**Background**
Fruit growers spray their orchards many times a season, and a driver on a tractor breathes the mist. They need a six-wheeled sprayer robot that drives itself between the rows and blows mist into the trees on both sides. A specialist maker will sell it through dealers, who also repair it, so worn units must come off with ordinary tools. The maker is a metal and plastics shop with hand assembly. Its deburring tumbler takes no long pieces, and its larger moulds cannot hold metal inserts.

**Goals**
- Build 2,000 a year. Parts and assembly should cost under 6,000 euros.
- Carry 240 kg of liquid and spray at least 14 l/min, with mist carrying 6 m to each side.
- Set drop size and flow separately, also with powders in suspension.
- Aim the spray without tools from level to 80 degrees up, and 80 degrees forward or back.
- Reach 1.3 m/s on firm, level ground and turn on the spot at the row's end.
- Spray for 0.24 h on one battery at a mean 4,200 W; the battery is changed at refills.

**Constraints**
- At most 1,800 mm long, 1,050 mm wide and 1,400 mm high, with the spray aimed anywhere.
- At most 155 kg with battery, without liquid.
- A strip 300 mm wide under the middle stays 200 mm clear of the ground.
- Follow ground that twists by 80 mm across the track from one axle to the next.
- Climb a 20% slope full, and hold there when power fails or the stop button is pressed. A separate hand-set hold is needed for parking.
- Take the dealers' standard pack: 52.5 V, 1,050 Wh, 140 A, body 102 x 190 mm, 317 mm long, 7 kg.
- Work outdoors at 0 to 40 °C, sealed to IP56, wet with spray chemicals.

The designer's answer:

**What the robot has to push, hold and turn**

I take 139 kg with battery plus 240 kg of liquid: 379 kg, or 3,720 N, which is 620 N on each of six wheels.

- Slope of 20%: 3,720 × 0.196 × 0.205 m / 6 = 25 N m a wheel.
- Turning on the spot, with the four end wheels scrubbing sideways at a friction of 0.6: 4 × 620 × 0.6 × 0.465 / (6 × 0.3825) = 301 N, or 62 N m a wheel. This sizes the drives.

**1. Steer by the speed difference of the sides**

Steered wheels need actuators, linkages and room to swing, and still do not turn on the spot unless the four end wheels turn far. Six identical fixed drives need none of that, and one spare unit serves every corner. The price is scrubbed turf.

**2. Hang the drives under raised axles**

A beam 100 mm deep, straight through the wheel centres, leaves 205 − 50 = 155 mm with 410 mm tyres, and 200 is asked. Tyres of 500 mm would cure that within the length limit, with axles 530 mm apart, but turning would then take 86 N m a wheel. So the axles pass above the wheel centres, with their seats 272 mm up, and each drive hangs below an axle's end on four M10 screws. The track is 765 mm, because at 705 mm a drive lowered by its rocking beam would swing 24 mm into the clear strip.

**3. Let two axles rock, without springs**

Sprung arms would sag between 139 and 379 kg, and six of them cost too much. The front axle is bolted to the rails. The middle and rear beams rock 8 degrees each way on a 20 mm pin, until a rubber buffer meets the rail. Across the 765 mm track that gives 765 × sin 8° = 106 mm. Even with the whole robot on one beam, its two 25 mm bronze bushes see 3,720 / (2 × 20 × 25) = 3.7 MPa.

**4. Gear a small motor, and brake it before the gears**

- The motor gives 1.2 N m lasting and 2.8 N m peak. Through 36 to 1, with about a fifth lost, that is 35 and 80 N m at the wheel. The reducer is rated 40 and 100 N m.
- At 70 rpm the wheel runs 1.5 m/s and the motor 2,520 rpm, under its 2,600 limit.
- A spring-applied brake of 1.5 N m on the rotor shaft holds 54 N m at the wheel. One of 1 N m would be 5 mm shorter but hold only 36, and with four wheels loaded the slope asks 37. A brake on the wheel itself would have to be 36 times as strong.
- The output shaft runs in a sealed double-row bearing, 25 x 52 x 37 mm. Its 15.85 mm hexagon sees 80,000 / (0.188 × 15.85³) = 107 MPa, so it is 42CrMo4, hardened.
- The housing is sealed, so a thermal pad leads the transistors' heat into the end shield, and the cover has fins.
- For parking, an 8 mm plunger on each front and rear drive enters a ring of holes on the wheel. The front pair alone would need a grip of 0.6, and more with the nose uphill.

**5. Bolt the frame from two extruded rails**

A welded steel frame needs a jig and straightening. Two 6063-T6 rails, 1,234 mm long, take the axle castings between them on M10 bolts. A T-slot along the top takes mast, jet hoops and pump plate. The rails are too long for the tumbler, so their ends are brushed.

**6. Mould the tank**

A stainless box of 1,330 x 756 x 378 mm has 3.59 m² of skin. At 1.5 mm it weighs 43 kg; polyethylene at 5 mm weighs 17 kg. The extra 26 kg would put the robot at 165 kg, over the limit. Rotational moulding also has cheap tools for 2,000 a year. Inserts cannot lie in the mould, so 24 blind pockets are moulded and threaded inserts melted in afterwards; no screw passes the wall. A sump between the rails collects the last liquid.

**7. Make the mist with four aimed jets**

One large fan with fixed outlets cannot be aimed at each row. Pressure nozzles need less power, but powders clog them, and their drops change with flow. A spinning disc sets drop size by speed, and a pump sets the flow.

- Each jet has its own 4 l/min pump and hose, so no valve has to share out the liquid.
- Bringing 4 l/min to the rim of an 88 mm disc at 16,000 rpm takes 0.067 kg/s × 0.044² × 1,675 = 0.22 N m. The motor gives 0.24.
- An 850 W fan behind each disc carries the drops. Scoops in the hood spread the air up and down.
- The yoke turns 90 degrees each way under a squeezed spring washer. Two knobs clamp the duct from 10 degrees down to 90 up. Pins in slots end both movements.

**8. Power, stopping and lines**

The pack drops into a holder leaning 18 degrees and snaps under a spring catch. A 150 A fuse and a contactor feed three cable hubs: one for the six wheels, two on the tail for jets and pumps. The stop button opens the contactor's coil and a separate run line; losing either supply or run line closes all brakes without software. Cables to the rocking beams have a slack loop near the pivot. Hose and cable to each jet share one conduit loop.

**Making**

- Axles, carriers and drive housings: gravity die cast A356-T6, cored hollow with walls mostly 4 to 8 mm, machined only at seats, faces and holes.
- End shields and driver covers: pressure die cast A380, with draft.
- Rims: two pressed halves from shared dies, seam welded.
- Mast posts and hoops: flat tube bent the easy way at R 36, with sleeves at the bolts against crushing.
- Yokes, ducts, fans, hub cases: moulded PA6-GF30, with ribs and cored bosses.
- Hoods and guards: moulded PP. Discs: moulded acetal.
- Bought: motors, reducers, brakes, bearings, tyres, pumps, fan and disc motors, navigation computer, antennas and camera.

**Assembly and service**

1. Build the drives; screw them under the axles; pin the beams to their carriers.
2. Bolt rails, axles and bumpers together; fit the wheels.
3. Slide the slot nuts in; fit the deck hub, fuse, contactor and pumps.
4. Fit mast posts and battery holder; lower the tank and bolt it from below.
5. Build two jets on each hoop at the bench, bring the hoops in from the sides and tie them.
6. Fit the mast head, connect the lines, drop the battery in.

A wheel comes off with four nuts. Six screws free a drive's cover and then its motor, brake and board as one unit. The tank comes out only after the hoops and the mast head. Spanners, hex keys and a screwdriver do for all this.

**Check against the brief**

- Length: met, 1,605 of 1,800 mm. No part of a jet lies more than 250 mm from its tilt centre, so width stays within 920 of 1,050 mm and height within 1,275 of 1,400 mm: met.
- Mass: met by estimate, 139 of 155 kg; to be weighed.
- Clearance: met on level ground, about 250 mm at the drive cables. Met with a beam rocked by 8 degrees, too: the lowered drive's inner corner, 182 mm from the middle and 179 mm below the pivot, comes to 182 × cos 8° − 179 × sin 8° = 155 mm from the middle, and the strip ends at 150.
- Twisted ground: met from the front axle to either beam, 106 mm. Missed where the twist runs on at 80 mm an axle, because the rear beam then needs 160. The pivots' heights are fixed, too, so a bump under the middle axle unloads an end axle. The middle axle must be the fixed one, so that front and rear beams need only 80 mm each. The power parts then leave the front axle, and the lean over a hollow and the grip left on a bump have to be worked out.
- Speed: met, 1.5 m/s. At 1.3 m/s each wheel has about 12.6 N m against 10 N m of rolling drag (8% of weight). Soft soil is slower.
- Slope: climbing within reach, at about 0.5 m/s, but with nothing to spare: 25 N m and 10 of rolling drag take the whole lasting torque. The changes still to be made add weight, so the reducer must go to 40 to 1, which gives 38 N m and still 1.4 m/s. The motors' heat on a long climb is to be tested. Holding met, 54 N m against 25 with six wheels loaded and 37 with only four, because power can fail anywhere.
- Parking hold: met for strength, because even a wheel about to slip at a grip of 0.6 puts only 1,000 N on its 8 mm pin and bends it with 170 MPa; missed on wet grass. Four locked wheels need a grip of 3,720 × 0.196 / (4 × 620) = 0.3, so there it only backs up the brakes. The middle drives must get the plunger too, which cuts the grip needed to 0.2. That pair must be set from outside the wheels, because no hand belongs between tyres 465 − 410 = 55 mm apart; how has to be worked out.
- Turning on the spot: met on firm soil by a thin margin, 62 N m and 10 of rolling drag against 80; to be tested full. On dry concrete at 0.8 it needs 82 and about 3 of rolling drag, and a full robot must turn in an arc until the new reducer gives 90.
- Payload: not shown. The stress in rails and axles under 240 kg and the tank's volume have to be worked out before the mould is ordered; the volume is then to be measured on the first moulding.
- Flow: met, 16 l/min by the pumps' rating against 14. Throw of 6 m: to be tested at the fan power the battery allows.
- Drop size and flow apart: met in principle, but missed with powders, which settle because nothing stirs the tank. A fifth pump must stir it; its flow and power have to be worked out, and whether powders then stay in suspension is to be tested. Air drag has only 0.02 N m left at the disc, to be tested. The outlet's strainer, of 0.3 mm, is finer than the 0.5 mm feed slit.
- Aiming: both ranges met, but not in every combination. A jet must be tilted up before it swings right round, and it cannot point level at a neighbour that stands square to the side. For that the jets must move from 380 to 250 + 164 (the neighbour's knob) = 414 mm apart.
- Battery: met only on rated energy at the mean of 4,200 W, 1,050 / 4,200 = 0.25 h, which leaves the fans well below full power. What an aged pack gives at 80 A has to be measured. The stirring pump may add 1,050 / 0.24 − 4,200 = 175 W at most. A full tank at 16 l/min also takes 0.25 h, so nothing is left for the drive back: its length is to be asked of the buyer, and the fans must be slowed to save for it. With everything at full power a low pack would give 6,800 / 45 = 151 A, so the controller slows the fans. The pack's body fits the holder as drawn, with about 0.5 mm a side.
- IP56, 0 to 40 °C and resistance of plastics, paint and seals to spray chemicals: to be tested.
- Cost: not costed; parts and assembly have to be priced before release. Identical drives and jets, springless axles and the moulded tank serve it.

The fixed middle axle, the middle drives' plungers, the stirring pump, the new reducer and the wider jet spacing are not in the model below yet, and I give all figures for the robot as drawn there. All five must be made before its release, the plungers first, because a full robot parked on wet grass could slide downhill if its brakes fail.

design.py (build123d, millimetres) builds the pieces and their assembly, and ends with product, the parts list, where each made piece names the folder of its shop programs. Its other words: bodies: what moves as one, the first standing still; joins: how the copies of a body hold; joints: a tree, each at 0 in the pose drawn; stops: copies that meet at the end of a range; couples: gears, screws, belts and cables; rolls: how it runs on the floor; cables: drawn only; order: each copy with the way it comes from, and how far; show: about six seconds of the product at work; along: threaded on before the wire is fixed; carries: the load of its use; yearly: how many are made in a year; spec: the ratings, loads, sizes and flows of such a product; drives: what moves each axis; tools: tool points with their payload. Part 1 of 4:

FILE: design.py
"""Six-wheeled orchard sprayer robot: x points to the rear, the origin lies on the floor under the middle axle."""
import functools
import math

from build123d import *


# ---- Running gear
WHEELBASE, TRACK, TYRE_D, TYRE_W = 930, 765, 410, 100  # the track keeps a lowered drive out of the clear strip
AXLE_Z = TYRE_D / 2
AXLES = (-WHEELBASE / 2, 0, WHEELBASE / 2)
LUGS, CROWN_R = 11, 191
PIVOT_Z, ROCK = 345, 8
SEAT_Z = 272  # underside of the axles, where the drives are bolted on
DRIVE_BOLT_X, DRIVE_BOLT_Y, AXLE_FLANGE = 40, (273, 313), 20
AXLE_HALF_X, AXLE_HALF_Y = 52, 326
CAST_WALL, BEAM_WALL, CAST_DRAFT, STOCK, AXLE_STOCK = 5, 8, 1.5, 0.5, 1
PIN_D, PIN_LEAD_IN, BUSH_D, BUSH_FLANGE = 20, 22, 26, 3
BEAM_HUB, CHEEK_GAP, CARRIER_HALF_X, PIVOT_BOSS_D, PIVOT_FACE = 34, 37.6, 50, 40, 51
BUFFER_Y, BUFFER_SEAT, BUFFER_H, BUFFER_THREAD = 207, -31, 25, 14

# ---- Frame
RAIL_L, RAIL_Y, RAIL_TOP, RAIL_H = 1234, 210, 420, 50
RAIL_WEB, RAIL_LIP, RAIL_FLANGE, RAIL_WALL, RAIL_R, SLOT_DEPTH = 33, 27, 22, 3, 1, 13.5
SIDE_BOLT_Z, SIDE_BOLT_X, TOP_BOLT_Y = 385, 28, 194
BUMPER_BOLT_X, TANK_BOLT_X = (547, 600), 200
BUMPER_D, BUMPER_WALL, BUMPER_START, BUMPER_KNEE = 25, 2, 530, 675
BUMPER_REACH, BUMPER_RISE, BUMPER_R = 790, 33, 55
TUBE_W, TUBE_H, TUBE_WALL, TUBE_R, TUBE_BEND = 50, 18, 2, 3, 36
MAST_X, POST_Y, POST_TOP, POST_CAP, POST_BOLT_X = -590, 134, 933, 2, 13
HOLDER_BOLT_Z = (545, 615)
SLEEVE_D, SLEEVE_PLAY = {6: 10, 8: 15, 10: 14}, 0.2  # by bolt size; the sleeves keep the tubes from being crushed
HOOP_X, HOOP_HALF, HOOP_TOP, HOOP_FOOT, HOOP_BOLT = 326, 327, 836, 260, 273
TIE_H, TIE_L = 10, 470
PLATE_X, PLATE_W, PLATE_L, PLATE_T = 538, 72, 470, 4
PUMP_Y, PUMP_X, PUMP_RISE, PUMP_SCREW_X = (-111, -37, 37, 111), 612, 25, (-20, 20)

# ---- Wheel drive: z runs outboard from the wheel's middle plane
BARREL_D, NOSE_Z, FLANGE_Z, FLANGE_D, FLANGE_T = 100, -24, -156, 132, 7
BLOCK_Z = (-131, -57)
HUB_BEARING, HUB_SEAT, HUB_BEARING_Z, SHIM_T = (25, 52, 37), 51.96, -71.5, 1.5  # a wheel bearing unit is made with play for this tight seat
SHAFT_NUT_D = 32  # KM4; its flat face and a washer as wide reach past the corner radius of the bearing's inner ring
CLIP_D, CLIP_T, CLIP_GROOVE, LIP_D, SEAL_LAND = 55, 2, 2.15, 44, 30
REDUCER_D, REDUCER_Z, REDUCER_L, REDUCER_PCD, RATIO = 88, -78, 36, 77, 36
STATOR_D, STATOR_Z, STACK_L, ROTOR_D, STATOR_PCD, REGISTER_D, REGISTER_H = 90, -120, 18, 55, 81, 87, 1.5
BRAKE_D, BRAKE_L, BRAKE_Z, BRAKE_PCD, BRAKE_SEAT, BRAKE_FLAT = 56, 19, -158, 48, 14, 6.3
POCKET_Z, COVER_PCD = -72, 120
LOCK_PAD_X, LOCK_PAD_Y, LOCK_PAD_Z, LOCK_PAD_TAP = 54, 18, (-40, -84), 8
ROTOR_BEARING, SHIELD_T, SHIELD_BEARING_Z, SPRING_GAP = (12, 24, 6), 5, -159, 0.6
GASKET_SHEET, GASKET_T = 1.2, 1  # as cut, and squeezed
COVER_D, COVER_H, COVER_FLANGE, COVER_WALL, FIN_H = 110, 19, 4, 3, 7
GLAND_Y, GLAND_Z = 2, -190
BOARD_T, DRIVER_BOARD_D, DRIVER_BOARD_Z, DRIVER_PCD = 1.6, 96, -164.5, 72
SUPPLY_PLUG_AT, BRAKE_PLUG_AT = (-1.5, -25), (-34.5, 0)
SHAFT_FACE, SHAFT_FLANGE_D, SHAFT_FLANGE_T, PILOT_D = -10, 56, 12, 20
STUB_D, STUB_SOCKET, STUB_END = 18.4, 16, -94  # a hardened hexagon
STUB_FLATS = STUB_SOCKET - 0.15  # it floats in the reducer's carrier
SUN_Z, SUN_SEAT, SUN_FLAT, ROTOR_SHAFT_END = -96.5, 8, 3.2, -161
HUB_PCD, WHEEL_PCD = 40, 104
WHEEL_FLANGE_D, WHEEL_FLANGE_T = 128, 5
LOCK_RING_D, LOCK_RING_T, LOCK_R, LOCK_HOLES, LOCK_HOLE_D, LOCK_TRAVEL = 172, 3, 76, 30, 9, 8
BRACKET_T, BRACKET_Z, BRACKET_END, BRACKET_REACH, BRACKET_W = 5, -24, -93, 92, 52
RIM_T, RIM_BORE, RIM_SHELF, VALVE_R, VALVE_HOLE = 2, 62, 22, 112.7, 8.8
CROWN_FOOT, CROWN_END, CROWN_H, CROWN_SLOPE, NUT_FIELD_D = 53, 86, 2.5, 30, 24  # the outer rim swells round its sunk middle
# Tyre side of a rim half, for a 10 inch bead seat; the flange's edge is turned away from the bead
RIM_PROFILE = [(RIM_BORE / 2, 0), (99, 0, 8), (102, RIM_SHELF, 4), (125.5, RIM_SHELF, 6), (127, 41, 6), (137.5, 41, 5), (139, 47)]

# ---- Tank: each face is a point on it and its outward normal, for the half at +y
TANK_WALL, TANK_EDGE_R, TANK_ROOT_R, TANK_HALF_W = 5, 22, 12, 378
LID_X, NECK_D, NECK_FOOT, NECK_TOP, MOUTH_D = -233, 185, 814, 854, 156
LID_D, LID_H, LID_WALL, LID_GRIPS = 230, 28, 3, 8
RING_D, RING_BORE, RING_PITCH, RING_WALL, RING_H = 196, 149, 3, 4, 34  # the threaded ring that is spin-welded on the neck
SENSOR_X, SENSOR_Z, SENSOR_HOLE = -492, 778, 16
OUTLET_X, SUMP_Z, OUTLET_HOLE, FITTING_T = 125, 325, 32, 4
OUTLET_SEAL, SENSOR_SEAL, SEAL_GROOVE, PUSH_IN = (34, 2.5), (20, 2.5), 1.9, 13  # O-rings under the flanges, and ports for 8 x 6 tube
TAIL_X, TAIL_Z, TAIL_LEAN, TAIL_RECESS = 722, 790, 11, 14
TAIL_HUB_DROP = (150, 235)  # down the tail from its top edge
DECK_Y, DECK_Z, DECK_SLOPE, RIB_Y, RIB_Z, RIB_SLOPE = 324, 740, 0.1, 290, 772, 0.09
CLIP_Y, DECK_CLIP_X, RIB_CLIP_X = 205, (460, 555), 200
TIE_MOUNT_AT, TIE_MOUNT_H = (-186, -45), 14  # on the stern, from its top outer corner

# ---- Mast and battery
HEAD_Z, HEAD_H, HEAD_SKIRT, HEAD_WALL, ANTENNA_Y, ANTENNA_TOP = 908, 42, 13, 3, 170, 1088
COLLAR_D, COLLAR_TOP, PLINTH_TOP, PLINTH_HALF_X, STOP_Y = 54, 60, 50, 33, 94
HEAD_SCREWS, HEAD_WELL = [(x, y) for x in (-22, 22) for y in (-110, 110)], 20
CAMERA_SCREWS, COMPUTER_SCREWS, HEAD_CABLE, COMPUTER_PORT = [(0, -22), (0, 22)], [(0, -50), (0, 50)], (0, 108), (16, 0)
CONTROL_BOARD, CONTROL_BOARD_Y, CONTROL_BOARD_Z = (150, 64), -10, 10.5
CONTROL_HOLES = [(x, y) for x in (-69, 69) for y in (-26, 26)]
BATTERY, BATTERY_HEAD, BATTERY_LEAN = (102, 190, 317), 36, 18
HOLDER_X, HOLDER_Z, HOLDER_WALL, HOLDER_BACK = -660, 632, 3, 76
SOCKET_X, SOCKET_SCREW_Y, SOCKET_TOP, TONGUE = 65, 52, 14, (10, 72, 10)
CATCH_T, CATCH_R, CATCH_X, CATCH_FOOT, CATCH_LUG, CATCH_KNEE, CATCH_FLARE, CATCH_TAB = 0.6, 2.4, 76.5, 59, 23, 31, 30, 12  # holds the pack down on its socket
HUB_L, HUB_W, HUB_RIM, HUB_WALL, HUB_EAR, HUB_BOARD_Z = 124, 76, 20, 3, 69, 6.5
HUB_BOARD, HUB_BOARD_SCREWS = (116, 54), [(x, y) for x in (-52, 52) for y in (-16, 16)]
HUB_SCREWS = [(x, y) for x in (-56.5, 0, 56.5) for y in (-32.5, 32.5)]
HUB_PORT_D, HUB_OUTLETS, HUB_FEEDS = 15, [(-36, 18), (-36, -18), (-12, 18), (12, 18), (36, 18), (36, -18)], [(12, -18), (-12, -18)]  # the feeds: plus, minus
HUB_LINK_D, HUB_LINKS = 10, [(-51.5, 0), (51.5, 0)]
DECK_TOP, DECK_HUB_Y, FUSE_Y, CONTACTOR_Y, POWER_SCREW_X, STUD_Z = 340, -68, 72, 116, 34, 48

# ---- Jet: z runs along the air stream from the tilt axis, y is up
JET_X, JET_Z = (136, 516), 1025
PAN, TILT = (-90, 90), (-10, 90)
SADDLE_T, PAN_PIN, PAN_PIN_R, TILT_PIN, TILT_PIN_R = 4, (8, 20), 18, (6, 24), 16  # grooved pins that run in slots and end the ranges
PAN_D, PAN_WASHER_T, PAN_SQUEEZE = SLEEVE_D[10], 5, 1.5  # the yoke turns on a sleeve, under a squeezed rubber spring
YOKE_Z = HOOP_TOP + SADDLE_T
YOKE_H = JET_Z - YOKE_Z
YOKE_FOOT, YOKE_KNEE, YOKE_OUT, YOKE_IN, YOKE_HALF_W, YOKE_WALL, YOKE_BOSS_H = 72, 100, 146, 128, 37, 3.5, 20
ARM_PLATE, ARM_RIM, ARM_FOOT, ARM_COVER_WALL, ARM_PEG_D, ARM_PEG_Z = 132.5, 141, 104, 2.5, 4, 125
KNOB_SEAT, KNOB_RECESS_D = ARM_PLATE + ARM_COVER_WALL, 50
DUCT_R, DUCT_WALL, DUCT_BACK, DUCT_FRONT, BELL_R = 107, 3, -66, 45, 113
TRUNNION_X, TRUNNION_D, FRICTION_T = 126, 64, 2.5  # the knobs squeeze the washers by a fifth
POD_R, POD_Z, VANES, MOTOR_PCD = 48, 8, 4, 80
COLLAR_ARC, HOOD_SCREW_R, HOOD_SCREW_ANGLE = 112, 114, 50
HOOD_WALL, LUG_T, SCOOP_RIBS, SHUT_OFF = 2.5, 4, (-40, 0, 40), 3.2
# Hood sections: z, half width, half height, radius of the sides, radius and offset of the top corners
HOOD_ROWS = [(DUCT_FRONT, 124.5, 124.5, 118, 112, 2), (87, 126.5, 135, 119, 74, 13), (129, 130, 153, 124, 38, 25), (171, 135, 175, 131, 15, 35)]
SCOOP = [(48, 78), (82, 106), (114, 146)]  # back of a scoop: radius, z; its lip stands in so far that the plug behind it leans
GUARD_R, GUARD_APEX, GUARD_T, GUARD_SCREW_Z, MESH_PITCH, MESH_RIB, MESH_HUB = 116.5, -77, 2.5, -61, 11, 2, 15
FAN_R, FAN_BLADES, FAN_FACE, FAN_HUB_END, FAN_SHAFT_END, FAN_WALL = 102, 7, -46, -14, -59, 3
# Blade sections: distance from the axis, half chord across, z of the leading and of the trailing edge, camber
BLADE_ROWS = [(42, 15, -42, -19, 2), (70, 22, -40, -21, 2.5), (104, 29, -37, -24, 2)]
DISC_D, DISC_Z, DISC_T, DISC_TEETH, DISC_SHAFT_END, DISC_FLAT = 88, 222, 3, 36, 234, 2.2

PITCH = {3: 0.5, 4: 0.7, 5: 0.8, 6: 1, 8: 1.25, 10: 1.5, 12: 1.75, 16: 2}
CLEARANCE, WASHER_T = {6: 6.6, 8: 9, 10: 10.5}, 1.6
EDGE_BREAK = 0.3  # on cut edges that a hand meets
COVE, RIB_COVE = 1.5, 0.8  # inside corners of the mouldings: between walls, and at the feet of ribs and bosses
TAP_DRILL = {3: 2.5, 4: 3.3, 5: 4.2, 6: 5, 8: 6.8, 10: 8.5}
ADD, CUT, KEEP = Mode.ADD, Mode.SUBTRACT, Mode.INTERSECT
ORIGIN = [(0, 0)]
FRONT = Plane(origin=(0, 0, 0), x_dir=(1, 0, 0), z_dir=(0, -1, 0))  # sketches in x, z
ABOVE = Plane(origin=(0, 0, 0), x_dir=(1, 0, 0), z_dir=(0, 1, 0))  # sketches in x, -z


# ---------------------------------------------------------------- Features
def tan(degrees):
    return math.tan(math.radians(degrees))


def polar(radius, degrees):
    return radius * math.cos(math.radians(degrees)), radius * math.sin(math.radians(degrees))


def circle_of(diameter, count, first=0):
    return [polar(diameter / 2, first + 360 * k / count) for k in range(count)]


def mirrored(corners):
    """A closed outline from its half at +u."""
    return [*corners, *((-c[0], *c[1:]) for c in reversed(corners) if c[0])]


def outline(corners, plane=Plane.XY):
    """A sketch through corners (u, v) or (u, v, radius)."""
    with BuildSketch(plane) as sketch:
        Polygon(*[c[:2] for c in corners], align=None)
        for c in corners:
            if len(c) > 2 and c[2] > 0:
                fillet(sketch.vertices().sort_by_distance((c[0], c[1], 0))[0], c[2])
    return sketch.sketch


def beside(corners, gap, closed=False):
    """The line that runs at a gap to the left of the given one, with concentric radii."""
    out = []
    for k, c in enumerate(corners):
        here = Vector(*c[:2])
        before = (here - Vector(*corners[k - 1][:2])).normalized() if k or closed else None
        after = (Vector(*corners[(k + 1) % len(corners)][:2]) - here).normalized() if k < len(corners) - 1 or closed else before
        before = after if before is None else before
        point = here + Vector(0, 0, 1).cross(before + after) * (gap / (1 + before.dot(after)))
        radius = [max(c[2] - gap * math.copysign(1, before.cross(after).Z), 0.3)] if len(c) > 2 else []
        out.append((point.X, point.Y, *radius))
    return out


def walled(corners, wall):
    return [*corners, *reversed(beside(corners, wall))]


def prism(corners, start, end, plane=Plane.XY, mode=ADD):
    extrude(outline(corners, plane.offset(start)), end - start, dir=plane.z_dir, mode=mode)


def drafted(corners, start, end, draft, plane=Plane.XY, mode=ADD):
    """An anticlockwise outline that draws in by the draft from start to end."""
    inner = beside(corners, abs(end - start) * tan(draft), closed=True)
    loft([outline(corners, plane.offset(start)), outline(inner, plane.offset(end))], ruled=True, mode=mode)


def rectangle(u0, u1, v0, v1, radius=0):
    (u0, u1), (v0, v1) = sorted((u0, u1)), sorted((v0, v1))
    return [(u, v, radius) if radius else (u, v) for u, v in ((u0, v0), (u1, v0), (u1, v1), (u0, v1))]


def block(x0, x1, y0, y1, z0, z1, radius=0, mode=ADD):
    prism(rectangle(x0, x1, y0, y1, radius), z0, z1, mode=mode)


def lathe(profile, arc=360, about=0, mode=ADD):
    """Revolves (radius, z) corners about z; a part turn lies evenly about the given angle."""
    revolve(outline(profile, FRONT).rotate(Axis.Z, about - arc / 2 if arc < 360 else 0), Axis.Z, arc, mode=mode)


def pegs(diameter, start, end, at=ORIGIN, plane=Plane.XY, draft=0, mode=ADD):
    """Round bosses from start to end; with draft they narrow toward the end."""
    tip = diameter / 2 - abs(end - start) * tan(draft)
    for_each = [Plane(plane.from_local_coords((u, v, start)), z_dir=plane.z_dir * (1 if end > start else -1)) for u, v in at]
    add([Solid.make_cone(diameter / 2, tip, abs(end - start), p) if draft else Solid.make_cylinder(diameter / 2, abs(end - start), p) for p in for_each], mode=mode)


def holes(diameter, start, end, at=ORIGIN, plane=Plane.XY, draft=0):
    pegs(diameter, start, end, at, plane, draft, CUT)


def drill_depth(size, depth):
    return depth + 3 * PITCH[size]


def tapped(size, face, end, at=ORIGIN, plane=Plane.XY):
    """Blind tapped holes from a face to the thread's end, with the drill's run-out and point."""
    way, core = math.copysign(1, end - face), TAP_DRILL[size]
    floor = face + way * drill_depth(size, abs(end - face))
    holes(size, face, end, at, plane)
    holes(core, end, floor, at, plane)
    holes(core, floor, floor + way * (core / 2 - 0.05) * tan(20), at, plane, draft=70)


def hexagon(flats, start, end, mode=ADD):
    prism(circle_of(flats / math.cos(math.pi / 6), 6), start, end, mode=mode)


def arc_slot(radius, first, last, width, plane):
    with BuildSketch(plane) as sketch:
        with BuildLine() as path:
            CenterArc((0, 0), radius, first, last - first)
        SlotArc(path.edge(), width)
    return sketch.sketch


def turned(profile):
    with BuildPart() as piece:
        lathe(profile)
    return piece.part


def ring(bore, outside, z0, z1):
    return turned(rectangle(bore / 2, outside / 2, z0, z1))


def repeat(solid, count, first=0, mode=ADD):
    add([solid.rotate(Axis.Z, first + 360 * k / count) for k in range(count)], mode=mode)


def creases(piece, convex, where=lambda point: True):
    """The sharp outer or inner edges of a piece in the making, as far as their middles lie where asked."""
    solid = piece.solid()
    found, faces = [], [(face, set(face.edges())) for face in solid.faces()]
    for edge in solid.edges():
        point, pair = edge.position_at(0.5), [face for face, rim in faces if edge in rim]
        if where(point) and len(pair) == 2:
            a, b = (face.normal_at(point) for face in pair)
            if a.dot(b) < 0.999 and solid.is_inside(point + (a - b).normalized() * 0.5) != convex:
                found.append(edge)
    return found


def cove(piece, radius=COVE, where=lambda point: True):
    """Rounds inside corners."""
    fillet(creases(piece, False, where), radius)


def at_height(z):
    return lambda point: abs(point.Z - z) < 0.01


def rounded(field, radius):
    """A flat face with all its corners rounded."""
    return Face(field.outer_wire().offset_2d(-radius, Kind.INTERSECTION).offset_2d(radius))


# ---------------------------------------------------------------- Frame
RAIL_SECTION = [(0, -RAIL_H, RAIL_R), (RAIL_WEB, -RAIL_H, RAIL_R), (RAIL_WEB, 0, RAIL_R), (4.25, 0, RAIL_R), (4.25, -3), (8.5, -3), (8.5, -SLOT_DEPTH), (-8.5, -SLOT_DEPTH), (-8.5, -3),
                (-4.25, -3), (-4.25, 0, RAIL_R), (-RAIL_LIP, 0, RAIL_R), (-RAIL_LIP, -RAIL_FLANGE, RAIL_R), (0, -RAIL_FLANGE)]  # T-slot for M8 slot nuts
RAIL_CELLS = [rectangle(RAIL_WALL - RAIL_LIP, -10.5, RAIL_WALL - RAIL_FLANGE, -RAIL_WALL),
              *[rectangle(RAIL_WALL, RAIL_WEB - RAIL_WALL, *z) for z in ((-47.5, -43.5), (-41, -29))],  # two webs bear the side bolts
              [(RAIL_WALL, -26.5), (RAIL_WEB - RAIL_WALL, -26.5), (RAIL_WEB - RAIL_WALL, -RAIL_WALL), (11.5, -RAIL_WALL), (11.5, -16), (RAIL_WALL, -16)],
              rectangle(-8, 0, RAIL_WALL - RAIL_FLANGE, -16)]
AXLE_BOLTS_X = [x + s * SIDE_BOLT_X for x in AXLES for s in (-1, 1)]
BUMPER_BOLTS_X = [s * x for s in (-1, 1) for x in BUMPER_BOLT_X]
RAIL_TOP_HOLES = [(x, TOP_BOLT_Y - RAIL_Y) for x in (*AXLES, -TANK_BOLT_X, TANK_BOLT_X)]
BUMPER_Y = RAIL_Y - BUMPER_D / 2
BUMPER_SIDE = [(0, 0), (BUMPER_KNEE - BUMPER_START, 0), (BUMPER_REACH - BUMPER_START, (BUMPER_REACH - BUMPER_KNEE) * tan(BUMPER_RISE))]
BUMPER_PATH = [(x, s * BUMPER_Y, z) for s in (1, -1) for x, z in BUMPER_SIDE[::s]]
POST_LOW, SLEEVE_L = TUBE_H / 2, TUBE_H - TUBE_WALL


def make_side_rail():
    with BuildPart() as rail:
        prism(RAIL_SECTION, -RAIL_L / 2, RAIL_L / 2, Plane.YZ)
        for cell in RAIL_CELLS:
            prism(cell, -RAIL_L / 2, RAIL_L / 2, Plane.YZ, CUT)
        chamfer([edge for end in rail.faces().filter_by(Axis.X) for edge in end.edges()], EDGE_BREAK)
        holes(11, -RAIL_WEB, 0, [(x, SIDE_BOLT_Z - RAIL_TOP) for x in AXLE_BOLTS_X + BUMPER_BOLTS_X], FRONT)
        holes(9, 0, -RAIL_FLANGE, RAIL_TOP_HOLES)
    return rail.part


def make_bumper():
    with BuildPart() as bumper:
        with BuildLine() as path:
            FilletPolyline(*BUMPER_PATH, radius=BUMPER_R)
        with BuildSketch(Plane(BUMPER_PATH[0], z_dir=(1, 0, 0))):
            Circle(BUMPER_D / 2)
            Circle(BUMPER_D / 2 - BUMPER_WALL, mode=CUT)
        sweep(path=path.line)
        holes(SLEEVE_D[10] + SLEEVE_PLAY, -RAIL_Y, RAIL_Y, [(x - BUMPER_START, 0) for x in BUMPER_BOLT_X], FRONT)
    return bumper.part


def flat_tube(points, across):
    """Flat tube bent the easy way along the points; its width lies across."""
    with BuildPart() as tube:
        with BuildLine() as path:
            FilletPolyline(*points, radius=TUBE_BEND)
        with BuildSketch(Plane(points[0], x_dir=across, z_dir=Vector(points[1]) - Vector(points[0]))):
            RectangleRounded(TUBE_W, TUBE_H, TUBE_R)
            RectangleRounded(TUBE_W - 2 * TUBE_WALL, TUBE_H - 2 * TUBE_WALL, TUBE_R - TUBE_WALL, mode=CUT)
        sweep(path=path.line)
    return tube.part


POST_PATH = [(0, RAIL_Y + RAIL_WEB, POST_LOW), (0, POST_Y, POST_LOW), (0, POST_Y, POST_TOP - POST_CAP - RAIL_TOP)]
POST_FOOT_HOLES = [(s * POST_BOLT_X, RAIL_Y) for s in (-1, 1)]
HOOP_RISE = HOOP_TOP - RAIL_TOP - TUBE_H / 2
HOOP_PATH = [(x, 0, z) for x, z in mirrored([(HOOP_FOOT, POST_LOW), (HOOP_HALF, POST_LOW), (HOOP_HALF, HOOP_RISE)])]
HOOP_FOOT_HOLES = [(s * HOOP_BOLT, 0) for s in (-1, 1)]
HOOP_TOP_HOLES = [(x - HOOP_X, 0) for x in (*JET_X, HOOP_X)]


def sleeved(size, face, far, at, plane=Plane.XY):
    """Bolt holes through a tube; the near wall lets a sleeve in, which stands on the far one."""
    holes(CLEARANCE[size], face, far, at, plane)
    holes(SLEEVE_D[size] + SLEEVE_PLAY, face, (face + far) / 2, at, plane)


def make_sleeve(size, length):
    return ring(size + 0.5, SLEEVE_D[size], 0, length)


def make_mast_post():
    with BuildPart() as post:
        add(flat_tube(POST_PATH, (1, 0, 0)))
        sleeved(8, TUBE_H, 0, POST_FOOT_HOLES)
        sleeved(6, -POST_Y - TUBE_H / 2, -POST_Y + TUBE_H / 2, [(0, z - RAIL_TOP) for z in HOLDER_BOLT_Z], FRONT)
    return post.part


def make_jet_hoop():
    with BuildPart() as hoop:
        add(flat_tube(HOOP_PATH, (0, 1, 0)))
        sleeved(8, TUBE_H, 0, HOOP_FOOT_HOLES)
        sleeved(10, HOOP_RISE + TUBE_H / 2, HOOP_RISE - TUBE_H / 2, HOOP_TOP_HOLES)
    return hoop.part


def make_cross_tie():
    with BuildPart() as tie:
        with BuildSketch(FRONT):
            RectangleRounded(TUBE_W, TIE_H, TUBE_R)
            RectangleRounded(TUBE_W - 2 * TUBE_WALL, TIE_H - 2 * TUBE_WALL, TUBE_R - TUBE_WALL, mode=CUT)
        extrude(amount=TIE_L / 2, both=True)
        holes(SLEEVE_D[10] + SLEEVE_PLAY, -TIE_H, TIE_H, [(0, s * RAIL_Y) for s in (-1, 1)])
    return tie.part


PLATE_OUTLINE = rectangle(-PLATE_W / 2, PLATE_W / 2, -PLATE_L / 2, PLATE_L / 2, 8)
PLATE_HOLES = {9: [(0, s * RAIL_Y) for s in (-1, 1)], 5.5: [(x, y) for y in PUMP_Y for x in PUMP_SCREW_X]}


def make_pump_plate():
    with BuildPart() as plate:
        prism(PLATE_OUTLINE, 0, PLATE_T)
        chamfer(plate.edges().filter_by(Plane.XY), EDGE_BREAK)
        for diameter, at in PLATE_HOLES.items():
            holes(diameter, 0, PLATE_T, at)
    return plate.part


# ---------------------------------------------------------------- Axles
DRIVE_BOLTS = [(a * DRIVE_BOLT_X, b * y) for b in (-1, 1) for y in DRIVE_BOLT_Y for a in (-1, 1)]
EAR_TOP = RAIL_TOP - RAIL_FLANGE
BEAM_FOOT = SEAT_Z - PIVOT_Z
BEAM_TOP = [(AXLE_HALF_Y + 5, -44), (232, BUFFER_SEAT, 40), (165, BUFFER_SEAT, 120), (95, -8, 160), (0, 27, 70)]
BEAM_BELLY = [(0, -70), (190, -70, 300), (222, BEAM_FOOT - AXLE_STOCK), (AXLE_HALF_Y + 5, BEAM_FOOT - AXLE_STOCK)]
BEAM_PLAN = [(34, -105), (34, 105), (AXLE_HALF_X, 215), (AXLE_HALF_X, AXLE_HALF_Y, 8)]
BEAM_BAYS = [(19, 72), (76, 132), (136, 196)]
FOOT_RIB_X, FOOT_POCKET_Y = 29, 219
BUFFER_BAY = [(10, 200, 3), (44, 200, 3), (47, 263, 3), (FOOT_RIB_X, 263, 3), (FOOT_RIB_X, 215, 3), (10, 215, 3)]


def beam_width(y):
    (x0, y0), (x1, y1) = BEAM_PLAN[1:3]
    return x0 + (x1 - x0) * min(max((y - y0) / (y1 - y0), 0), 1)


def flange_pockets(floor):
    """Cores out the underside of an axle's end, between its bolts."""
    near, far = DRIVE_BOLT_Y
    for s in (-1, 1):
        for a in (-1, 1):
            drafted(rectangle(a * FOOT_RIB_X, a * (AXLE_HALF_X - CAST_WALL), s * (near + 10), s * (far - 10), 3), floor - 2, floor + AXLE_FLANGE - CAST_WALL, 3, mode=CUT)
    holes(12.5, floor - 2, floor + AXLE_FLANGE + 1, DRIVE_BOLTS, draft=2)


def foot_pocket(side):
    """Between the two rows of bolts."""
    return rectangle(CAST_WALL - FOOT_RIB_X, FOOT_RIB_X - CAST_WALL, side * FOOT_POCKET_Y, side * (AXLE_HALF_Y - CAST_WALL), 4)


def rocking_beam_casting():
    base = BEAM_FOOT - AXLE_STOCK
    with BuildPart() as room:  # open from below, under an even skin
        for s in (-1, 1):
            for y0, y1 in BEAM_BAYS:
                stations = [y0, *[y for y in (BEAM_PLAN[1][1],) if y0 < y < y1], y1]
                side = [(beam_width(y) - BEAM_WALL, s * y, *([4] if y in (y0, y1) else [])) for y in stations][::s]
                drafted(mirrored(side), base - 1, 30, CAST_DRAFT)
            drafted(foot_pocket(s), base - 1, BUFFER_SEAT, CAST_DRAFT)
        prism(mirrored([(AXLE_HALF_Y, base - 2), *beside(BEAM_TOP, CAST_WALL)[:-1], (0, 21.5, 65)]), -60, 60, Plane.YZ, KEEP)
    with BuildPart() as bays:  # beside the buffers' bosses; their roofs step down under the bolts' pads
        for s in (-1, 1):
            for a in (-1, 1):
                drafted([(a * x, s * y, r) for x, y, r in BUFFER_BAY][::a * s], base - 1, BUFFER_SEAT - CAST_WALL, CAST_DRAFT)
        low = BEAM_FOOT + AXLE_FLANGE - CAST_WALL
        prism(mirrored([(270, base - 2), (270, low), (225, low, 2), (224, BUFFER_SEAT)]), -60, 60, Plane.YZ, KEEP)
    with BuildPart() as beam:
        prism(mirrored(BEAM_BELLY + BEAM_TOP), -60, 60, Plane.YZ)
        side = [*[(c[0], -c[1], *c[2:]) for c in reversed(BEAM_PLAN[2:])], *BEAM_PLAN]
        drafted(mirrored(side), base, 30, CAST_DRAFT, mode=KEEP)
        pegs(38, -BEAM_HUB, BEAM_HUB, plane=Plane.YZ)
        add([room.part, bays.part], mode=CUT)
        for s in (-1, 1):
            for a in (-1, 1):  # pockets for the bolt heads
                drafted(rectangle(a * 27, a * 70, s * 229, s * 350, 10), BUFFER_SEAT + 2, BEAM_FOOT + AXLE_FLANGE, 3, mode=CUT)
        flange_pockets(BEAM_FOOT)
        drafted(rectangle(BEAM_WALL - BEAM_HUB, BEAM_HUB - BEAM_WALL, -15, 15, 4), base, -18, CAST_DRAFT, mode=CUT)
        for s in (-1, 1):
            holes(BUSH_D - 2 * AXLE_STOCK, s * BEAM_HUB, 0, plane=Plane.YZ, draft=1)
    return beam.part


def make_rocking_beam():
    with BuildPart() as beam:
        add(rocking_beam_casting())
        split(bisect_by=Plane.XY.offset(BEAM_FOOT))
        holes(BUSH_D, -BEAM_HUB, BEAM_HUB, plane=Plane.YZ)
        tapped(8, BUFFER_SEAT, BUFFER_SEAT - BUFFER_THREAD, [(0, s * BUFFER_Y) for s in (-1, 1)])
    return beam.part


CARRIER_TOP, CARRIER_EDGE = EAR_TOP - PIVOT_Z, RAIL_TOP - RAIL_H - PIVOT_Z
CARRIER_PROFILE = mirrored([(22, -36, 16), (80, CARRIER_EDGE, 60), (RAIL_Y, CARRIER_EDGE), (RAIL_Y, CARRIER_TOP)])
CARRIER_WEB, CHEEK_DEPTH, SIDE_THREAD, TOP_THREAD = 41, 24, 19, 15
FEED_PAD = [(36.5, 6, 12), (31.5, 9, CHEEK_DEPTH), (28, 12, CARRIER_TOP - 1)]  # x, half width, z: inside each cheek, it feeds the boss from a riser
TIE_HOLES, CROSS_HOLES = (6.6, [(25, s * 160) for s in (-1, 1)]), (9, [(s * 165, SIDE_BOLT_Z - PIVOT_Z - 1) for s in (-1, 1)])  # for the ties of cables and tubes


def pivot_carrier_casting():
    bolt_z = SIDE_BOLT_Z - PIVOT_Z
    with BuildSketch(Plane.YZ) as panels:  # the sunk fields between the ribs
        add(outline(beside(CARRIER_PROFILE, CAST_WALL, closed=True)))
        Circle(PIVOT_BOSS_D / 2, mode=CUT)
        for angle in (-50, 0, 27, 90, 153, 180, 230):
            Rectangle(105, 4, angle, align=(Align.MIN, Align.CENTER), mode=CUT)
        with Locations(*[(s * y, bolt_z) for s in (-1, 1) for y in (95, 150)]):
            Rectangle(4, 50, mode=CUT)
    with BuildPart() as carrier:
        prism(CARRIER_PROFILE, -CARRIER_HALF_X, CARRIER_HALF_X, Plane.YZ)
        for field in panels.sketch.faces():
            if field.area > 100:
                sunk = extrude(rounded(field, 2).moved(Pos(CARRIER_HALF_X, 0, 0)), CARRIER_HALF_X - CARRIER_WEB, dir=(-1, 0, 0), taper=3, mode=Mode.PRIVATE)
                add([sunk, sunk.mirror(Plane.YZ)], mode=CUT)
        drafted(rectangle(-36.7, 36.7, -184, 184, 4), -37, CARRIER_TOP - CAST_WALL, 1, mode=CUT)
        for s in (-1, 1):
            loft([outline(rectangle(s * x, s * (CARRIER_WEB - 2), -y, y, 1), Plane.XY.offset(z)) for x, y, z in FEED_PAD], ruled=True)
            for a in (-1, 1):
                drafted(rectangle(a * 9, a * 18.5, s * 178, s * (RAIL_Y - CAST_WALL), 2), CARRIER_EDGE - 1, CARRIER_TOP - CAST_WALL, 2, mode=CUT)
            pegs(PIVOT_BOSS_D, s * CARRIER_HALF_X, s * (PIVOT_FACE + AXLE_STOCK), plane=Plane.YZ, draft=3)
            holes(PIN_D - 2 * AXLE_STOCK, s * (PIVOT_FACE + AXLE_STOCK), s * (CARRIER_WEB - 2), plane=Plane.YZ, draft=2)
    return carrier.part


def rail_threads(side_z, top):
    for s in (-1, 1):
        tapped(10, s * RAIL_Y, s * (RAIL_Y - SIDE_THREAD), [(a * SIDE_BOLT_X, side_z) for a in (-1, 1)], FRONT)
    tapped(8, top, top - TOP_THREAD, [(0, s * TOP_BOLT_Y) for s in (-1, 1)])


def make_pivot_carrier():
    with BuildPart() as carrier:
        add(pivot_carrier_casting())
        block(-CHEEK_GAP, CHEEK_GAP, -110, 110, -40, CHEEK_DEPTH, mode=CUT)
        block(-PIVOT_FACE, PIVOT_FACE, -RAIL_Y, RAIL_Y, -40, CARRIER_TOP, mode=KEEP)
        holes(PIN_D, -PIVOT_FACE, PIVOT_FACE, plane=Plane.YZ)
        holes(PIN_LEAD_IN, PIVOT_FACE, PIVOT_FACE - 1, plane=Plane.YZ, draft=45)
        holes(TIE_HOLES[0], CARRIER_TOP, CARRIER_TOP - CAST_WALL, TIE_HOLES[1])
        holes(CROSS_HOLES[0], -CARRIER_HALF_X, CARRIER_HALF_X, CROSS_HOLES[1], Plane.YZ)
        rail_threads(SIDE_BOLT_Z - PIVOT_Z, CARRIER_TOP)
    return carrier.part


DECK_H, EAR_H, DECK_THREAD = DECK_TOP - SEAT_Z, EAR_TOP - SEAT_Z, 8.5
FRONT_AXLE_BELLY = [(0, 35), (112, 35, 12), (178, -AXLE_STOCK), (AXLE_HALF_Y, -AXLE_STOCK)]
FRONT_AXLE_TOP = [(AXLE_HALF_Y - 0.5, AXLE_FLANGE), (RAIL_Y, AXLE_FLANGE, 14), (RAIL_Y, EAR_H), (176, EAR_H, 4), (160, DECK_H, 14), (0, DECK_H)]
DECK_SCREWS = [*[(0, DECK_HUB_Y + s * HUB_EAR) for s in (-1, 1)], *[(s * POWER_SCREW_X, y) for y in (FUSE_Y, CONTACTOR_Y) for s in (-1, 1)]]
DECK_WINDOW = rectangle(-32, 32, 16, 52, 8)
EAR_BACK = [(165, 0), (165, 56, 40), (188, EAR_H)]  # y, z of the hollow's floor
ROOT_POCKET = mirrored([(AXLE_HALF_X - CAST_WALL, 163, 4), (FOOT_RIB_X, FOOT_POCKET_Y - CAST_WALL, 4)])  # under each ear; its side walls widen into the foot's solid root


def front_axle_casting():
    inner = AXLE_HALF_X - CAST_WALL
    with BuildPart() as ear:  # hollow from outside; its back grows thicker toward the riser
        drafted(rectangle(-inner + 1, inner - 1, AXLE_FLANGE, 74, 8), RAIL_Y + 16, EAR_BACK[0][0], 2, FRONT)
        drafted(rectangle(-inner + 2, inner - 2, 60, 101, 8), RAIL_Y + 1, EAR_BACK[0][0], 2, FRONT)
        prism([(-y, *rest) for y, *rest in [*EAR_BACK, (AXLE_HALF_Y, EAR_H), (AXLE_HALF_Y, 0)]], -60, 60, Plane.YZ, KEEP)
        for a in (-1, 1):
            drafted(rectangle(a * 9, a * 18.5, 96, EAR_H - CAST_WALL, 2), RAIL_Y + 1, 183, 2, FRONT)
    with BuildPart() as axle:
        prism(mirrored(FRONT_AXLE_BELLY + FRONT_AXLE_TOP), -60, 60, Plane.YZ)
        drafted(rectangle(-AXLE_HALF_X - 1, AXLE_HALF_X + 1, -350, 350), -AXLE_STOCK - 1, EAR_H + 1, 1, mode=KEEP)  # reaches past the profile, so that no faces coincide
        for s in (-1, 1):
            for y0, y1 in ((2, 78), (82, 158)):
                drafted(rectangle(-inner - 1, inner + 1, s * y0, s * y1, 4), -2, DECK_H - CAST_WALL, CAST_DRAFT, mode=CUT)
            for pocket in ([(s * x, s * y, r) for x, y, r in ROOT_POCKET], foot_pocket(s)):
                drafted(pocket, -2, AXLE_FLANGE - CAST_WALL, 3, mode=CUT)
        repeat(ear.part, 2, mode=CUT)
        flange_pockets(0)
        pegs(13, DECK_H - CAST_WALL, DECK_H - 14, DECK_SCREWS, draft=3)
        drafted(DECK_WINDOW, DECK_H + 1, DECK_H - CAST_WALL - 1, 3, mode=CUT)
    return axle.part


def make_front_axle():
    with BuildPart() as axle:
        add(front_axle_casting())
        split(bisect_by=Plane.XY)
        rail_threads(SIDE_BOLT_Z - SEAT_Z, EAR_H)
        tapped(5, DECK_H, DECK_H - DECK_THREAD, DECK_SCREWS)
    return axle.part


PIN_HEAD, PIN_KNURL, PIN_THREAD, PIN_RELIEF, PIN_WASHER = (34, 3), 11, 12, (9.4, 3), (13, 30, 6)
PIN_SHOULDER = 0.1 - 2 * PIVOT_FACE  # the washer bears on it and on the milled boss, and cannot bend the cheeks
PIN_TIP, PIN_SHANK, PIN_SEAT = -126, PIN_D / 2 - 0.025, PIN_D / 2 + 0.04  # the seat under the head is knurled and pressed into the cheek, so the pin cannot turn
PIN_PROFILE = [(0, PIN_HEAD[1]), (PIN_HEAD[0] / 2 - 0.8, PIN_HEAD[1]), (PIN_HEAD[0] / 2, PIN_HEAD[1] - 0.8), (PIN_HEAD[0] / 2, 0), (PIN_SEAT, 0), (PIN_SEAT, -PIN_KNURL),
               (PIN_SHANK, -PIN_KNURL - 1), (PIN_SHANK, PIN_SHOULDER + 0.4), (PIN_SHANK - 0.4, PIN_SHOULDER), (PIN_RELIEF[0] / 2, PIN_SHOULDER), (PIN_RELIEF[0] / 2, PIN_SHOULDER - PIN_RELIEF[1]),
               (PIN_THREAD / 2, PIN_SHOULDER - PIN_RELIEF[1]), (PIN_THREAD / 2, PIN_TIP + 1.2), (PIN_THREAD / 2 - 1.2, PIN_TIP), (0, PIN_TIP)]


def make_pivot_pin():
    return turned(PIN_PROFILE)


def make_pivot_bush():
    end, outside = BUSH_FLANGE - 25, BUSH_D / 2 + 0.03
    return turned([(PIN_D / 2, end), (outside, end), (outside, 0), (16, 0), (16, BUSH_FLANGE), (PIN_D / 2, BUSH_FLANGE)])


def make_buffer():
    with BuildPart() as buffer:
        drafted(rectangle(-24, 24, -18, 18, 4), 0, BUFFER_H, 7)
        pegs(8, 0, -12)
    return buffer.part


# ---------------------------------------------------------------- Wheel drive
BLOCK_TOP = SEAT_Z - AXLE_Z
BLOCK_BOLTS = [(a * DRIVE_BOLT_X, y - TRACK / 2) for y in DRIVE_BOLT_Y for a in (-1, 1)]
LOCK_PADS = [(s * LOCK_PAD_Y, z) for z in LOCK_PAD_Z for s in (-1, 1)]
REDUCER_SCREWS, COVER_SCREWS, DRIVER_HOLES = circle_of(REDUCER_PCD, 4, 45), circle_of(COVER_PCD, 6), circle_of(DRIVER_PCD, 4, 45)
CLIP_Z = HUB_BEARING_Z + HUB_BEARING[2]
SHIELD_Z = FLANGE_Z - SHIELD_T
COVER_Z = SHIELD_Z - GASKET_T
STATOR_SEAT_Z, SPIGOT_Z = STATOR_Z + 1, STATOR_Z - STACK_L  # the stator is screwed to the end shield and comes out with it
STATOR_SCREWS, BRAKE_SCREWS, STATOR_THREAD = circle_of(STATOR_PCD, 3, 15), circle_of(BRAKE_PCD, 2, 90), 8
BLISTER_X, BLISTER_Y, BLISTERS = 36, -36, [(18, -112), (10, -98)]  # on the barrel's lower flanks; diameter and end of each step
BLOCK_THREAD, PHASE_HOLE, DRAIN_D, DRAIN_AT = 17, (35.5, 0), 6, (31, -92)
PHASE_TERMINALS = [(PHASE_HOLE[0], y) for y in (5.4, 0, -5.4)]
SUPPLY_PINS = [(SUPPLY_PLUG_AT[0] + 0.55, 3.96 * k - SUPPLY_PLUG_AT[1]) for k in (2, 1, 0, -1, -2)]  # the board lies face down, so its y is the drive's -y

def drive_housing_casting():
    barrel, seat = BARREL_D / 2, HUB_BEARING[1] / 2 - STOCK
    with BuildPart() as body:
        pegs(FLANGE_D, FLANGE_Z - STOCK, FLANGE_Z + FLANGE_T + 2)
        prism(mirrored([(70, FLANGE_Z - 1), (70, FLANGE_Z + FLANGE_T - 0.5), (0, FLANGE_Z + FLANGE_T + 1)]), -70, 70, FRONT, KEEP)
        lathe([(0, FLANGE_Z), (barrel, FLANGE_Z), (barrel, NOSE_Z, 1.5), (0, NOSE_Z)])
    with BuildPart() as well:  # the block is hollow from above, down to the barrel
        drafted(rectangle(-47.5, 47.5, -BLOCK_Z[1] + 5, -BLOCK_Z[0] - 6, 4), BLOCK_TOP + 1, 26, 1, ABOVE)
        for x, z in BLOCK_BOLTS:
            side = math.copysign(1, x)
            reach = rectangle(x - side * 9.5, x + side * 20, -z - 9.5, -z + 9.5, 8) if z < -90 else rectangle(x - side * 9.5, x + side * 20, -z - 20, -z + 9.5, 8)
            drafted(reach, BLOCK_TOP + 2, 24, -1, ABOVE, CUT)
        add(body.part, mode=CUT)
    with BuildPart() as reliefs:  # core out the metal under the four bolts
        for x, z in BLOCK_BOLTS:
            drafted(rectangle(26, BLOCK_TOP - BLOCK_THREAD - 2, z - 7, z + 7, 3), math.copysign(53, x), math.copysign(34, x), 2, Plane.YZ)
        add(body.part, mode=CUT)
    with BuildPart() as housing:
        add(body.part)
        upright = [(4, BLOCK_Z[0]), (BLOCK_TOP + 3, BLOCK_Z[0]), (BLOCK_TOP + 3, BLOCK_Z[1]), (4, BLOCK_Z[1] + 7)]
        for s in (-1, 1):
            drafted(upright, 0, s * (AXLE_HALF_X - 0.5), CAST_DRAFT, Plane.YZ)
            for y, z in LOCK_PADS:
                drafted(rectangle(y - 6.5, y + 6.5, z - 6.5, z + 6.5, 2), s * 42, s * LOCK_PAD_X, 3, Plane.YZ)
        for diameter, end in BLISTERS:
            with BuildPart(mode=Mode.PRIVATE) as blister:
                with BuildSketch(Plane.XY.offset(FLANGE_Z)):
                    with Locations((0, BLISTER_Y)):
                        SlotCenterToCenter(2 * BLISTER_X, diameter)
                extrude(amount=end - FLANGE_Z)
                prism(mirrored([(BARREL_D / 2, FLANGE_Z), (BARREL_D / 2, end - 2), (0, end)]), -70, 70, FRONT, KEEP)
                lathe(rectangle(BARREL_D / 2 - 1, FLANGE_D / 2, FLANGE_Z, end), mode=KEEP)
            add(blister.part)
        split(bisect_by=ABOVE.offset(BLOCK_TOP + STOCK), keep=Keep.BOTTOM)
        add([well.part, reliefs.part], mode=CUT)
        for s in (-1, 1):
            holes(3.9, s * LOCK_PAD_X, s * (LOCK_PAD_X - LOCK_PAD_TAP - 2), LOCK_PADS, Plane.YZ, 2)
        holes(7.5, BLOCK_TOP + STOCK, BLOCK_TOP - BLOCK_THREAD, [(x, -z) for x, z in BLOCK_BOLTS], ABOVE, draft=2)
        lathe([(0, FLANGE_Z - 1), (STATOR_D / 2 - 0.3, FLANGE_Z - 1), (STATOR_D / 2 - 0.8, STATOR_SEAT_Z - STOCK), (REDUCER_D / 2 - 0.3, STATOR_SEAT_Z - STOCK), (REDUCER_D / 2 - 1.1, REDUCER_Z - STOCK),
               (LIP_D / 2 + 0.3, REDUCER_Z - STOCK), (LIP_D / 2, HUB_BEARING_Z + STOCK), (seat - 0.6, HUB_BEARING_Z + STOCK), (seat + 0.2, NOSE_Z), (0, NOSE_Z)], mode=CUT)
        lathe([(32, NOSE_Z), (33.3, POCKET_Z, 0.8), (44, POCKET_Z, 0.8), (45.3, NOSE_Z)], mode=CUT)
        with BuildPart(mode=Mode.PRIVATE) as rib:
            prism([(-2.6, POCKET_Z), (2.6, POCKET_Z), (1.6, NOSE_Z - 8), (-1.6, NOSE_Z - 8)], 31, 46, Plane.YZ)
        repeat(rib.part, 4)
    return housing.part


def make_drive_housing():
    with BuildPart() as housing:
        add(drive_housing_casting())
        split(bisect_by=Plane.XY.offset(FLANGE_Z))
        split(bisect_by=ABOVE.offset(BLOCK_TOP), keep=Keep.BOTTOM)
        lathe([(0, FLANGE_Z), (STATOR_D / 2 + 0.5, FLANGE_Z), (STATOR_D / 2, FLANGE_Z + 0.5), (STATOR_D / 2, STATOR_SEAT_Z), (REDUCER_D / 2, STATOR_SEAT_Z), (REDUCER_D / 2, REDUCER_Z), (0, REDUCER_Z)], mode=CUT)
        lathe([(0, HUB_BEARING_Z), (HUB_SEAT / 2, HUB_BEARING_Z), (HUB_SEAT / 2, NOSE_Z - 0.5), (HUB_SEAT / 2 + 0.5, NOSE_Z), (0, NOSE_Z)], mode=CUT)
        holes(CLIP_D, CLIP_Z, CLIP_Z + CLIP_GROOVE)  # groove for DIN 472 52
        holes(5.5, POCKET_Z, REDUCER_Z, REDUCER_SCREWS)
        holes(4, FLANGE_Z, FLANGE_Z + FLANGE_T + 2, COVER_SCREWS)
        holes(10, BLOCK_TOP, BLOCK_TOP - BLOCK_THREAD - 3, [(x, -z) for x, z in BLOCK_BOLTS], ABOVE)
        for s in (-1, 1):
            tapped(5, s * LOCK_PAD_X, s * (LOCK_PAD_X - LOCK_PAD_TAP), LOCK_PADS, Plane.YZ)
            holes(DRAIN_D, s * AXLE_HALF_X, s * 45, [DRAIN_AT], Plane.YZ)  # drains the hollow block
    return housing.part


DUST_CAP = [(31.5, 0), (45.9, 0), (45.7, -6), (43.2, -6), (43, -2.5), (31.6, -2.5)]


def make_dust_cap():
    """Seals the nose of the housing round the bearing hub; both of its rims are squeezed by half a millimetre."""
    return turned(DUST_CAP)


SHIELD_HOLE, SHIELD_HUB_D, SHIELD_HUB_Z, SPRING_Z, O_RING = 13.6, 30, SHIELD_BEARING_Z + ROTOR_BEARING[2], SHIELD_BEARING_Z - SPRING_GAP, (96, 2)
PLUG_WINDOW = rectangle(BRAKE_PLUG_AT[0] - 5.3, BRAKE_PLUG_AT[0] + 5.3, -8, 8, 1.5)


def end_shield_casting():
    with BuildPart() as shield:
        pegs(FLANGE_D, SHIELD_Z, FLANGE_Z, draft=1.5)
        lathe([(41, FLANGE_Z), (STATOR_D / 2 + 0.7, FLANGE_Z), (STATOR_D / 2 + 0.3, SPIGOT_Z + STOCK), (41.4, SPIGOT_Z + STOCK)])
        pegs(7, FLANGE_Z, SPIGOT_Z + STOCK, STATOR_SCREWS, draft=1.5)
        holes(BRAKE_D - STOCK, FLANGE_Z, BRAKE_Z, draft=3)
        pegs(SHIELD_HUB_D, BRAKE_Z, SHIELD_HUB_Z, draft=3)
        pegs(8, SHIELD_Z, DRIVER_BOARD_Z, DRIVER_HOLES, draft=3)
        lathe([(O_RING[0] / 2 - 0.4, FLANGE_Z), (O_RING[0] / 2 - 0.3, FLANGE_Z - 1.55), (O_RING[0] / 2 + 2.3, FLANGE_Z - 1.55), (O_RING[0] / 2 + 2.4, FLANGE_Z)], mode=CUT)
        holes(ROTOR_BEARING[1] - STOCK, SHIELD_HUB_Z, SPRING_Z + STOCK, draft=3)
        for diameter, at in ((8, [PHASE_HOLE]), (5, COVER_SCREWS), (3.9, BRAKE_SCREWS)):
            holes(diameter, FLANGE_Z, SHIELD_Z, at, draft=3)
        drafted(PLUG_WINDOW, FLANGE_Z, SHIELD_Z, 2, mode=CUT)
        holes(2.5, DRIVER_BOARD_Z, DRIVER_BOARD_Z + 5.6, DRIVER_HOLES, draft=1)
    return shield.part


def make_end_shield():
    with BuildPart() as shield:
        add(end_shield_casting())
        split(bisect_by=Plane.XY.offset(SPIGOT_Z), keep=Keep.BOTTOM)
        lathe(rectangle(STATOR_D / 2 - 0.025, STATOR_D / 2 + 2, FLANGE_Z, SPIGOT_Z), mode=CUT)
        lathe(rectangle(REGISTER_D / 2 - 0.025, STATOR_D / 2, SPIGOT_Z - REGISTER_H - 0.5, SPIGOT_Z), mode=CUT)
        lathe(rectangle(BRAKE_D / 2 - 2, BRAKE_D / 2 + 0.025, BRAKE_Z, FLANGE_Z), mode=CUT)  # pilot of the brake
        holes(ROTOR_BEARING[1], SHIELD_HUB_Z, SPRING_Z)  # sliding seat of a 6901 bearing
        holes(SHIELD_HOLE, SPRING_Z, SHIELD_Z)
        tapped(3, SPIGOT_Z, SPIGOT_Z - STATOR_THREAD, STATOR_SCREWS)
    return shield.part


def pierced_disc(diameter, thickness, pattern):
    with BuildPart() as disc:
        pegs(diameter, 0, thickness)
        for size, at in pattern.items():
            holes(size, 0, thickness, at)
    return disc.part


GASKET_HOLES = {COVER_D - 2 * COVER_WALL: ORIGIN, 4.5: COVER_SCREWS}
COVER_ROOF, GLAND_WALL = COVER_Z - COVER_H, 7


def make_cover_gasket():
    return pierced_disc(FLANGE_D, GASKET_SHEET, GASKET_HOLES)


def driver_cover_casting():
    brim, side = COVER_Z - COVER_FLANGE, COVER_D / 2
    with BuildPart() as cover:
        lathe([(side - COVER_WALL, COVER_Z), (FLANGE_D / 2, COVER_Z), (FLANGE_D / 2 - 0.2, brim), (side, brim, 1), (side - 0.8, COVER_ROOF, 3.5), (0, COVER_ROOF),
               (0, COVER_ROOF + COVER_WALL), (side - COVER_WALL - 0.8, COVER_ROOF + COVER_WALL, 1)])
        for k, r in enumerate((31, 24, 17, 10)):  # nested cooling fins, to each side of the cable entry
            with BuildPart(mode=Mode.PRIVATE) as fin:
                drafted(walled([(12, -12 - r), (14 + r, -12 - r, r), (14 + r, 12 + r, r), (12, 12 + r)], 2.8), COVER_ROOF, COVER_ROOF - FIN_H + 3 - k, 4)
            repeat(fin.part, 2)
        drafted(rectangle(-10, 10, -40, GLAND_Y + 4, 3), COVER_ROOF, GLAND_Z - 10, 2)
        block(-11, 11, GLAND_Y, GLAND_Y + 5, COVER_ROOF, GLAND_Z - 11, mode=CUT)
        drafted(rectangle(-7.5, 7.5, -37, GLAND_Y - GLAND_WALL + 1, 1), COVER_ROOF + COVER_WALL, GLAND_Z - 7, 2, mode=CUT)
        holes(4.9, brim, COVER_Z, COVER_SCREWS, draft=3)
    return cover.part


def make_driver_cover():
    with BuildPart() as cover:
        add(driver_cover_casting())
        holes(12, GLAND_Y, GLAND_Y - GLAND_WALL - 2, [(0, -GLAND_Z)], ABOVE)  # M12 x 1.5 for the gland
    return cover.part


def bare_board(length, width, pattern):
    with BuildPart() as board:
        block(-length / 2, length / 2, -width / 2, width / 2, 0, BOARD_T)
        for size, at in pattern.items():
            holes(size, 0, BOARD_T, at)
    return board.part


def make_driver_board():
    return pierced_disc(DRIVER_BOARD_D, BOARD_T, {3.2: DRIVER_HOLES, 1.75: PHASE_TERMINALS, 1.7: SUPPLY_PINS})


def make_supply_plug():
    """A JST VH header of five poles with its plug on, 16.5 high; it stands in the cover's cable pocket."""
    with BuildPart() as plug:
        block(-4.25, 4.25, -9.9, 9.9, 0, 3.2)
        block(-3.6, 3, -9.9, 9.9, 3.2, 16.5)
        block(3, 5.2, -4, 4, 6, 16.5)
    return plug.part


def make_thermal_pad():
    """Leads the transistors' heat from the board's underside into the end shield; it is squeezed by an eighth."""
    with BuildPart() as pad:
        block(10, 21, -23, 23, DRIVER_BOARD_Z - 0.25, SHIELD_Z + 0.25)
    return pad.part


NUT_END = HUB_BEARING_Z - 8
OUTPUT_PROFILE = [(0, SHAFT_FACE + 7), (PILOT_D / 2 - 0.5, SHAFT_FACE + 7), (PILOT_D / 2, SHAFT_FACE + 6.5), (PILOT_D / 2, SHAFT_FACE), (SHAFT_FLANGE_D / 2, SHAFT_FACE),
                  (SHAFT_FLANGE_D / 2, SHAFT_FACE - SHAFT_FLANGE_T), (SEAL_LAND / 2, SHAFT_FACE - SHAFT_FLANGE_T), (SEAL_LAND / 2, CLIP_Z + 0.5), (SEAL_LAND / 2 - 0.5, CLIP_Z),
                  (HUB_BEARING[0] / 2 + 0.005, CLIP_Z), (HUB_BEARING[0] / 2 + 0.005, HUB_BEARING_Z + 1.5), (HUB_BEARING[0] / 2 - 0.5, HUB_BEARING_Z + 1), (9.2, HUB_BEARING_Z + 1),
                  (9.2, HUB_BEARING_Z - 1), (10, HUB_BEARING_Z - 1), (10, NUT_END + 0.8), (9.2, NUT_END), (STUB_D / 2, NUT_END), (STUB_D / 2, STUB_END + 0.6), (STUB_D / 2 - 0.6, STUB_END), (0, STUB_END)]
HUB_SCREWS_AT, WHEEL_BOLTS = circle_of(HUB_PCD, 4), circle_of(WHEEL_PCD, 4)


def make_output_shaft():
    with BuildPart() as shaft:
        lathe(OUTPUT_PROFILE)
        holes(8, SHAFT_FACE, SHAFT_FACE - SHAFT_FLANGE_T, HUB_SCREWS_AT)
        with BuildSketch(Plane.XY.offset(STUB_END)):
            Circle(STUB_D)
            RegularPolygon(STUB_FLATS / 2, 6, major_radius=False, mode=CUT)
        extrude(amount=NUT_END - 0.5 - STUB_END, mode=CUT)
    return shaft.part


INPUT_Z = REDUCER_Z - REDUCER_L  # the reducer's input face
BRAKE_HUB_Z = SPIGOT_Z - 1.5
ROTOR_PROFILE = [(0, SUN_Z), (SUN_SEAT / 2 - 0.4, SUN_Z), (SUN_SEAT / 2, SUN_Z - 0.4), (SUN_SEAT / 2, INPUT_Z + 7), (5.7, INPUT_Z + 7), (6.004, INPUT_Z + 6.7), (6.004, INPUT_Z),
                 (6.7, INPUT_Z), (6.985, INPUT_Z - 0.6), (6.985, SPIGOT_Z), (8, SPIGOT_Z), (8, BRAKE_HUB_Z), (BRAKE_SEAT / 2 + 0.012, BRAKE_HUB_Z),
                 (BRAKE_SEAT / 2 + 0.012, SHIELD_HUB_Z + 0.3), (BRAKE_SEAT / 2 - 0.2, SHIELD_HUB_Z), (6.004, SHIELD_HUB_Z),
                 (6.004, ROTOR_SHAFT_END + 0.4), (5.6, ROTOR_SHAFT_END), (0, ROTOR_SHAFT_END)]
MAGNET = (6, 3)


def make_rotor_shaft():
    with BuildPart() as shaft:
        lathe(ROTOR_PROFILE)
        holes(MAGNET[0] + 0.1, ROTOR_SHAFT_END, ROTOR_SHAFT_END + MAGNET[1])
        block(-6, 6, SUN_FLAT, 6, INPUT_Z + 7.5, SUN_Z, mode=CUT)
        block(-6, 6, BRAKE_FLAT, 9, SHIELD_HUB_Z, BRAKE_HUB_Z, mode=CUT)
    return shaft.part


def make_reducer_case():
    with BuildPart() as case:
        lathe([(28, REDUCER_Z), (REDUCER_D / 2 - 0.5, REDUCER_Z), (REDUCER_D / 2 - 0.02, REDUCER_Z - 0.5), (REDUCER_D / 2 - 0.02, INPUT_Z), (12, INPUT_Z), (12, INPUT_Z + 6),
               (10.5, INPUT_Z + 6), (10.5, SUN_Z + 0.5), (28, SUN_Z + 0.5)])
        holes(5, REDUCER_Z, REDUCER_Z - 12, REDUCER_SCREWS)
    return case.part
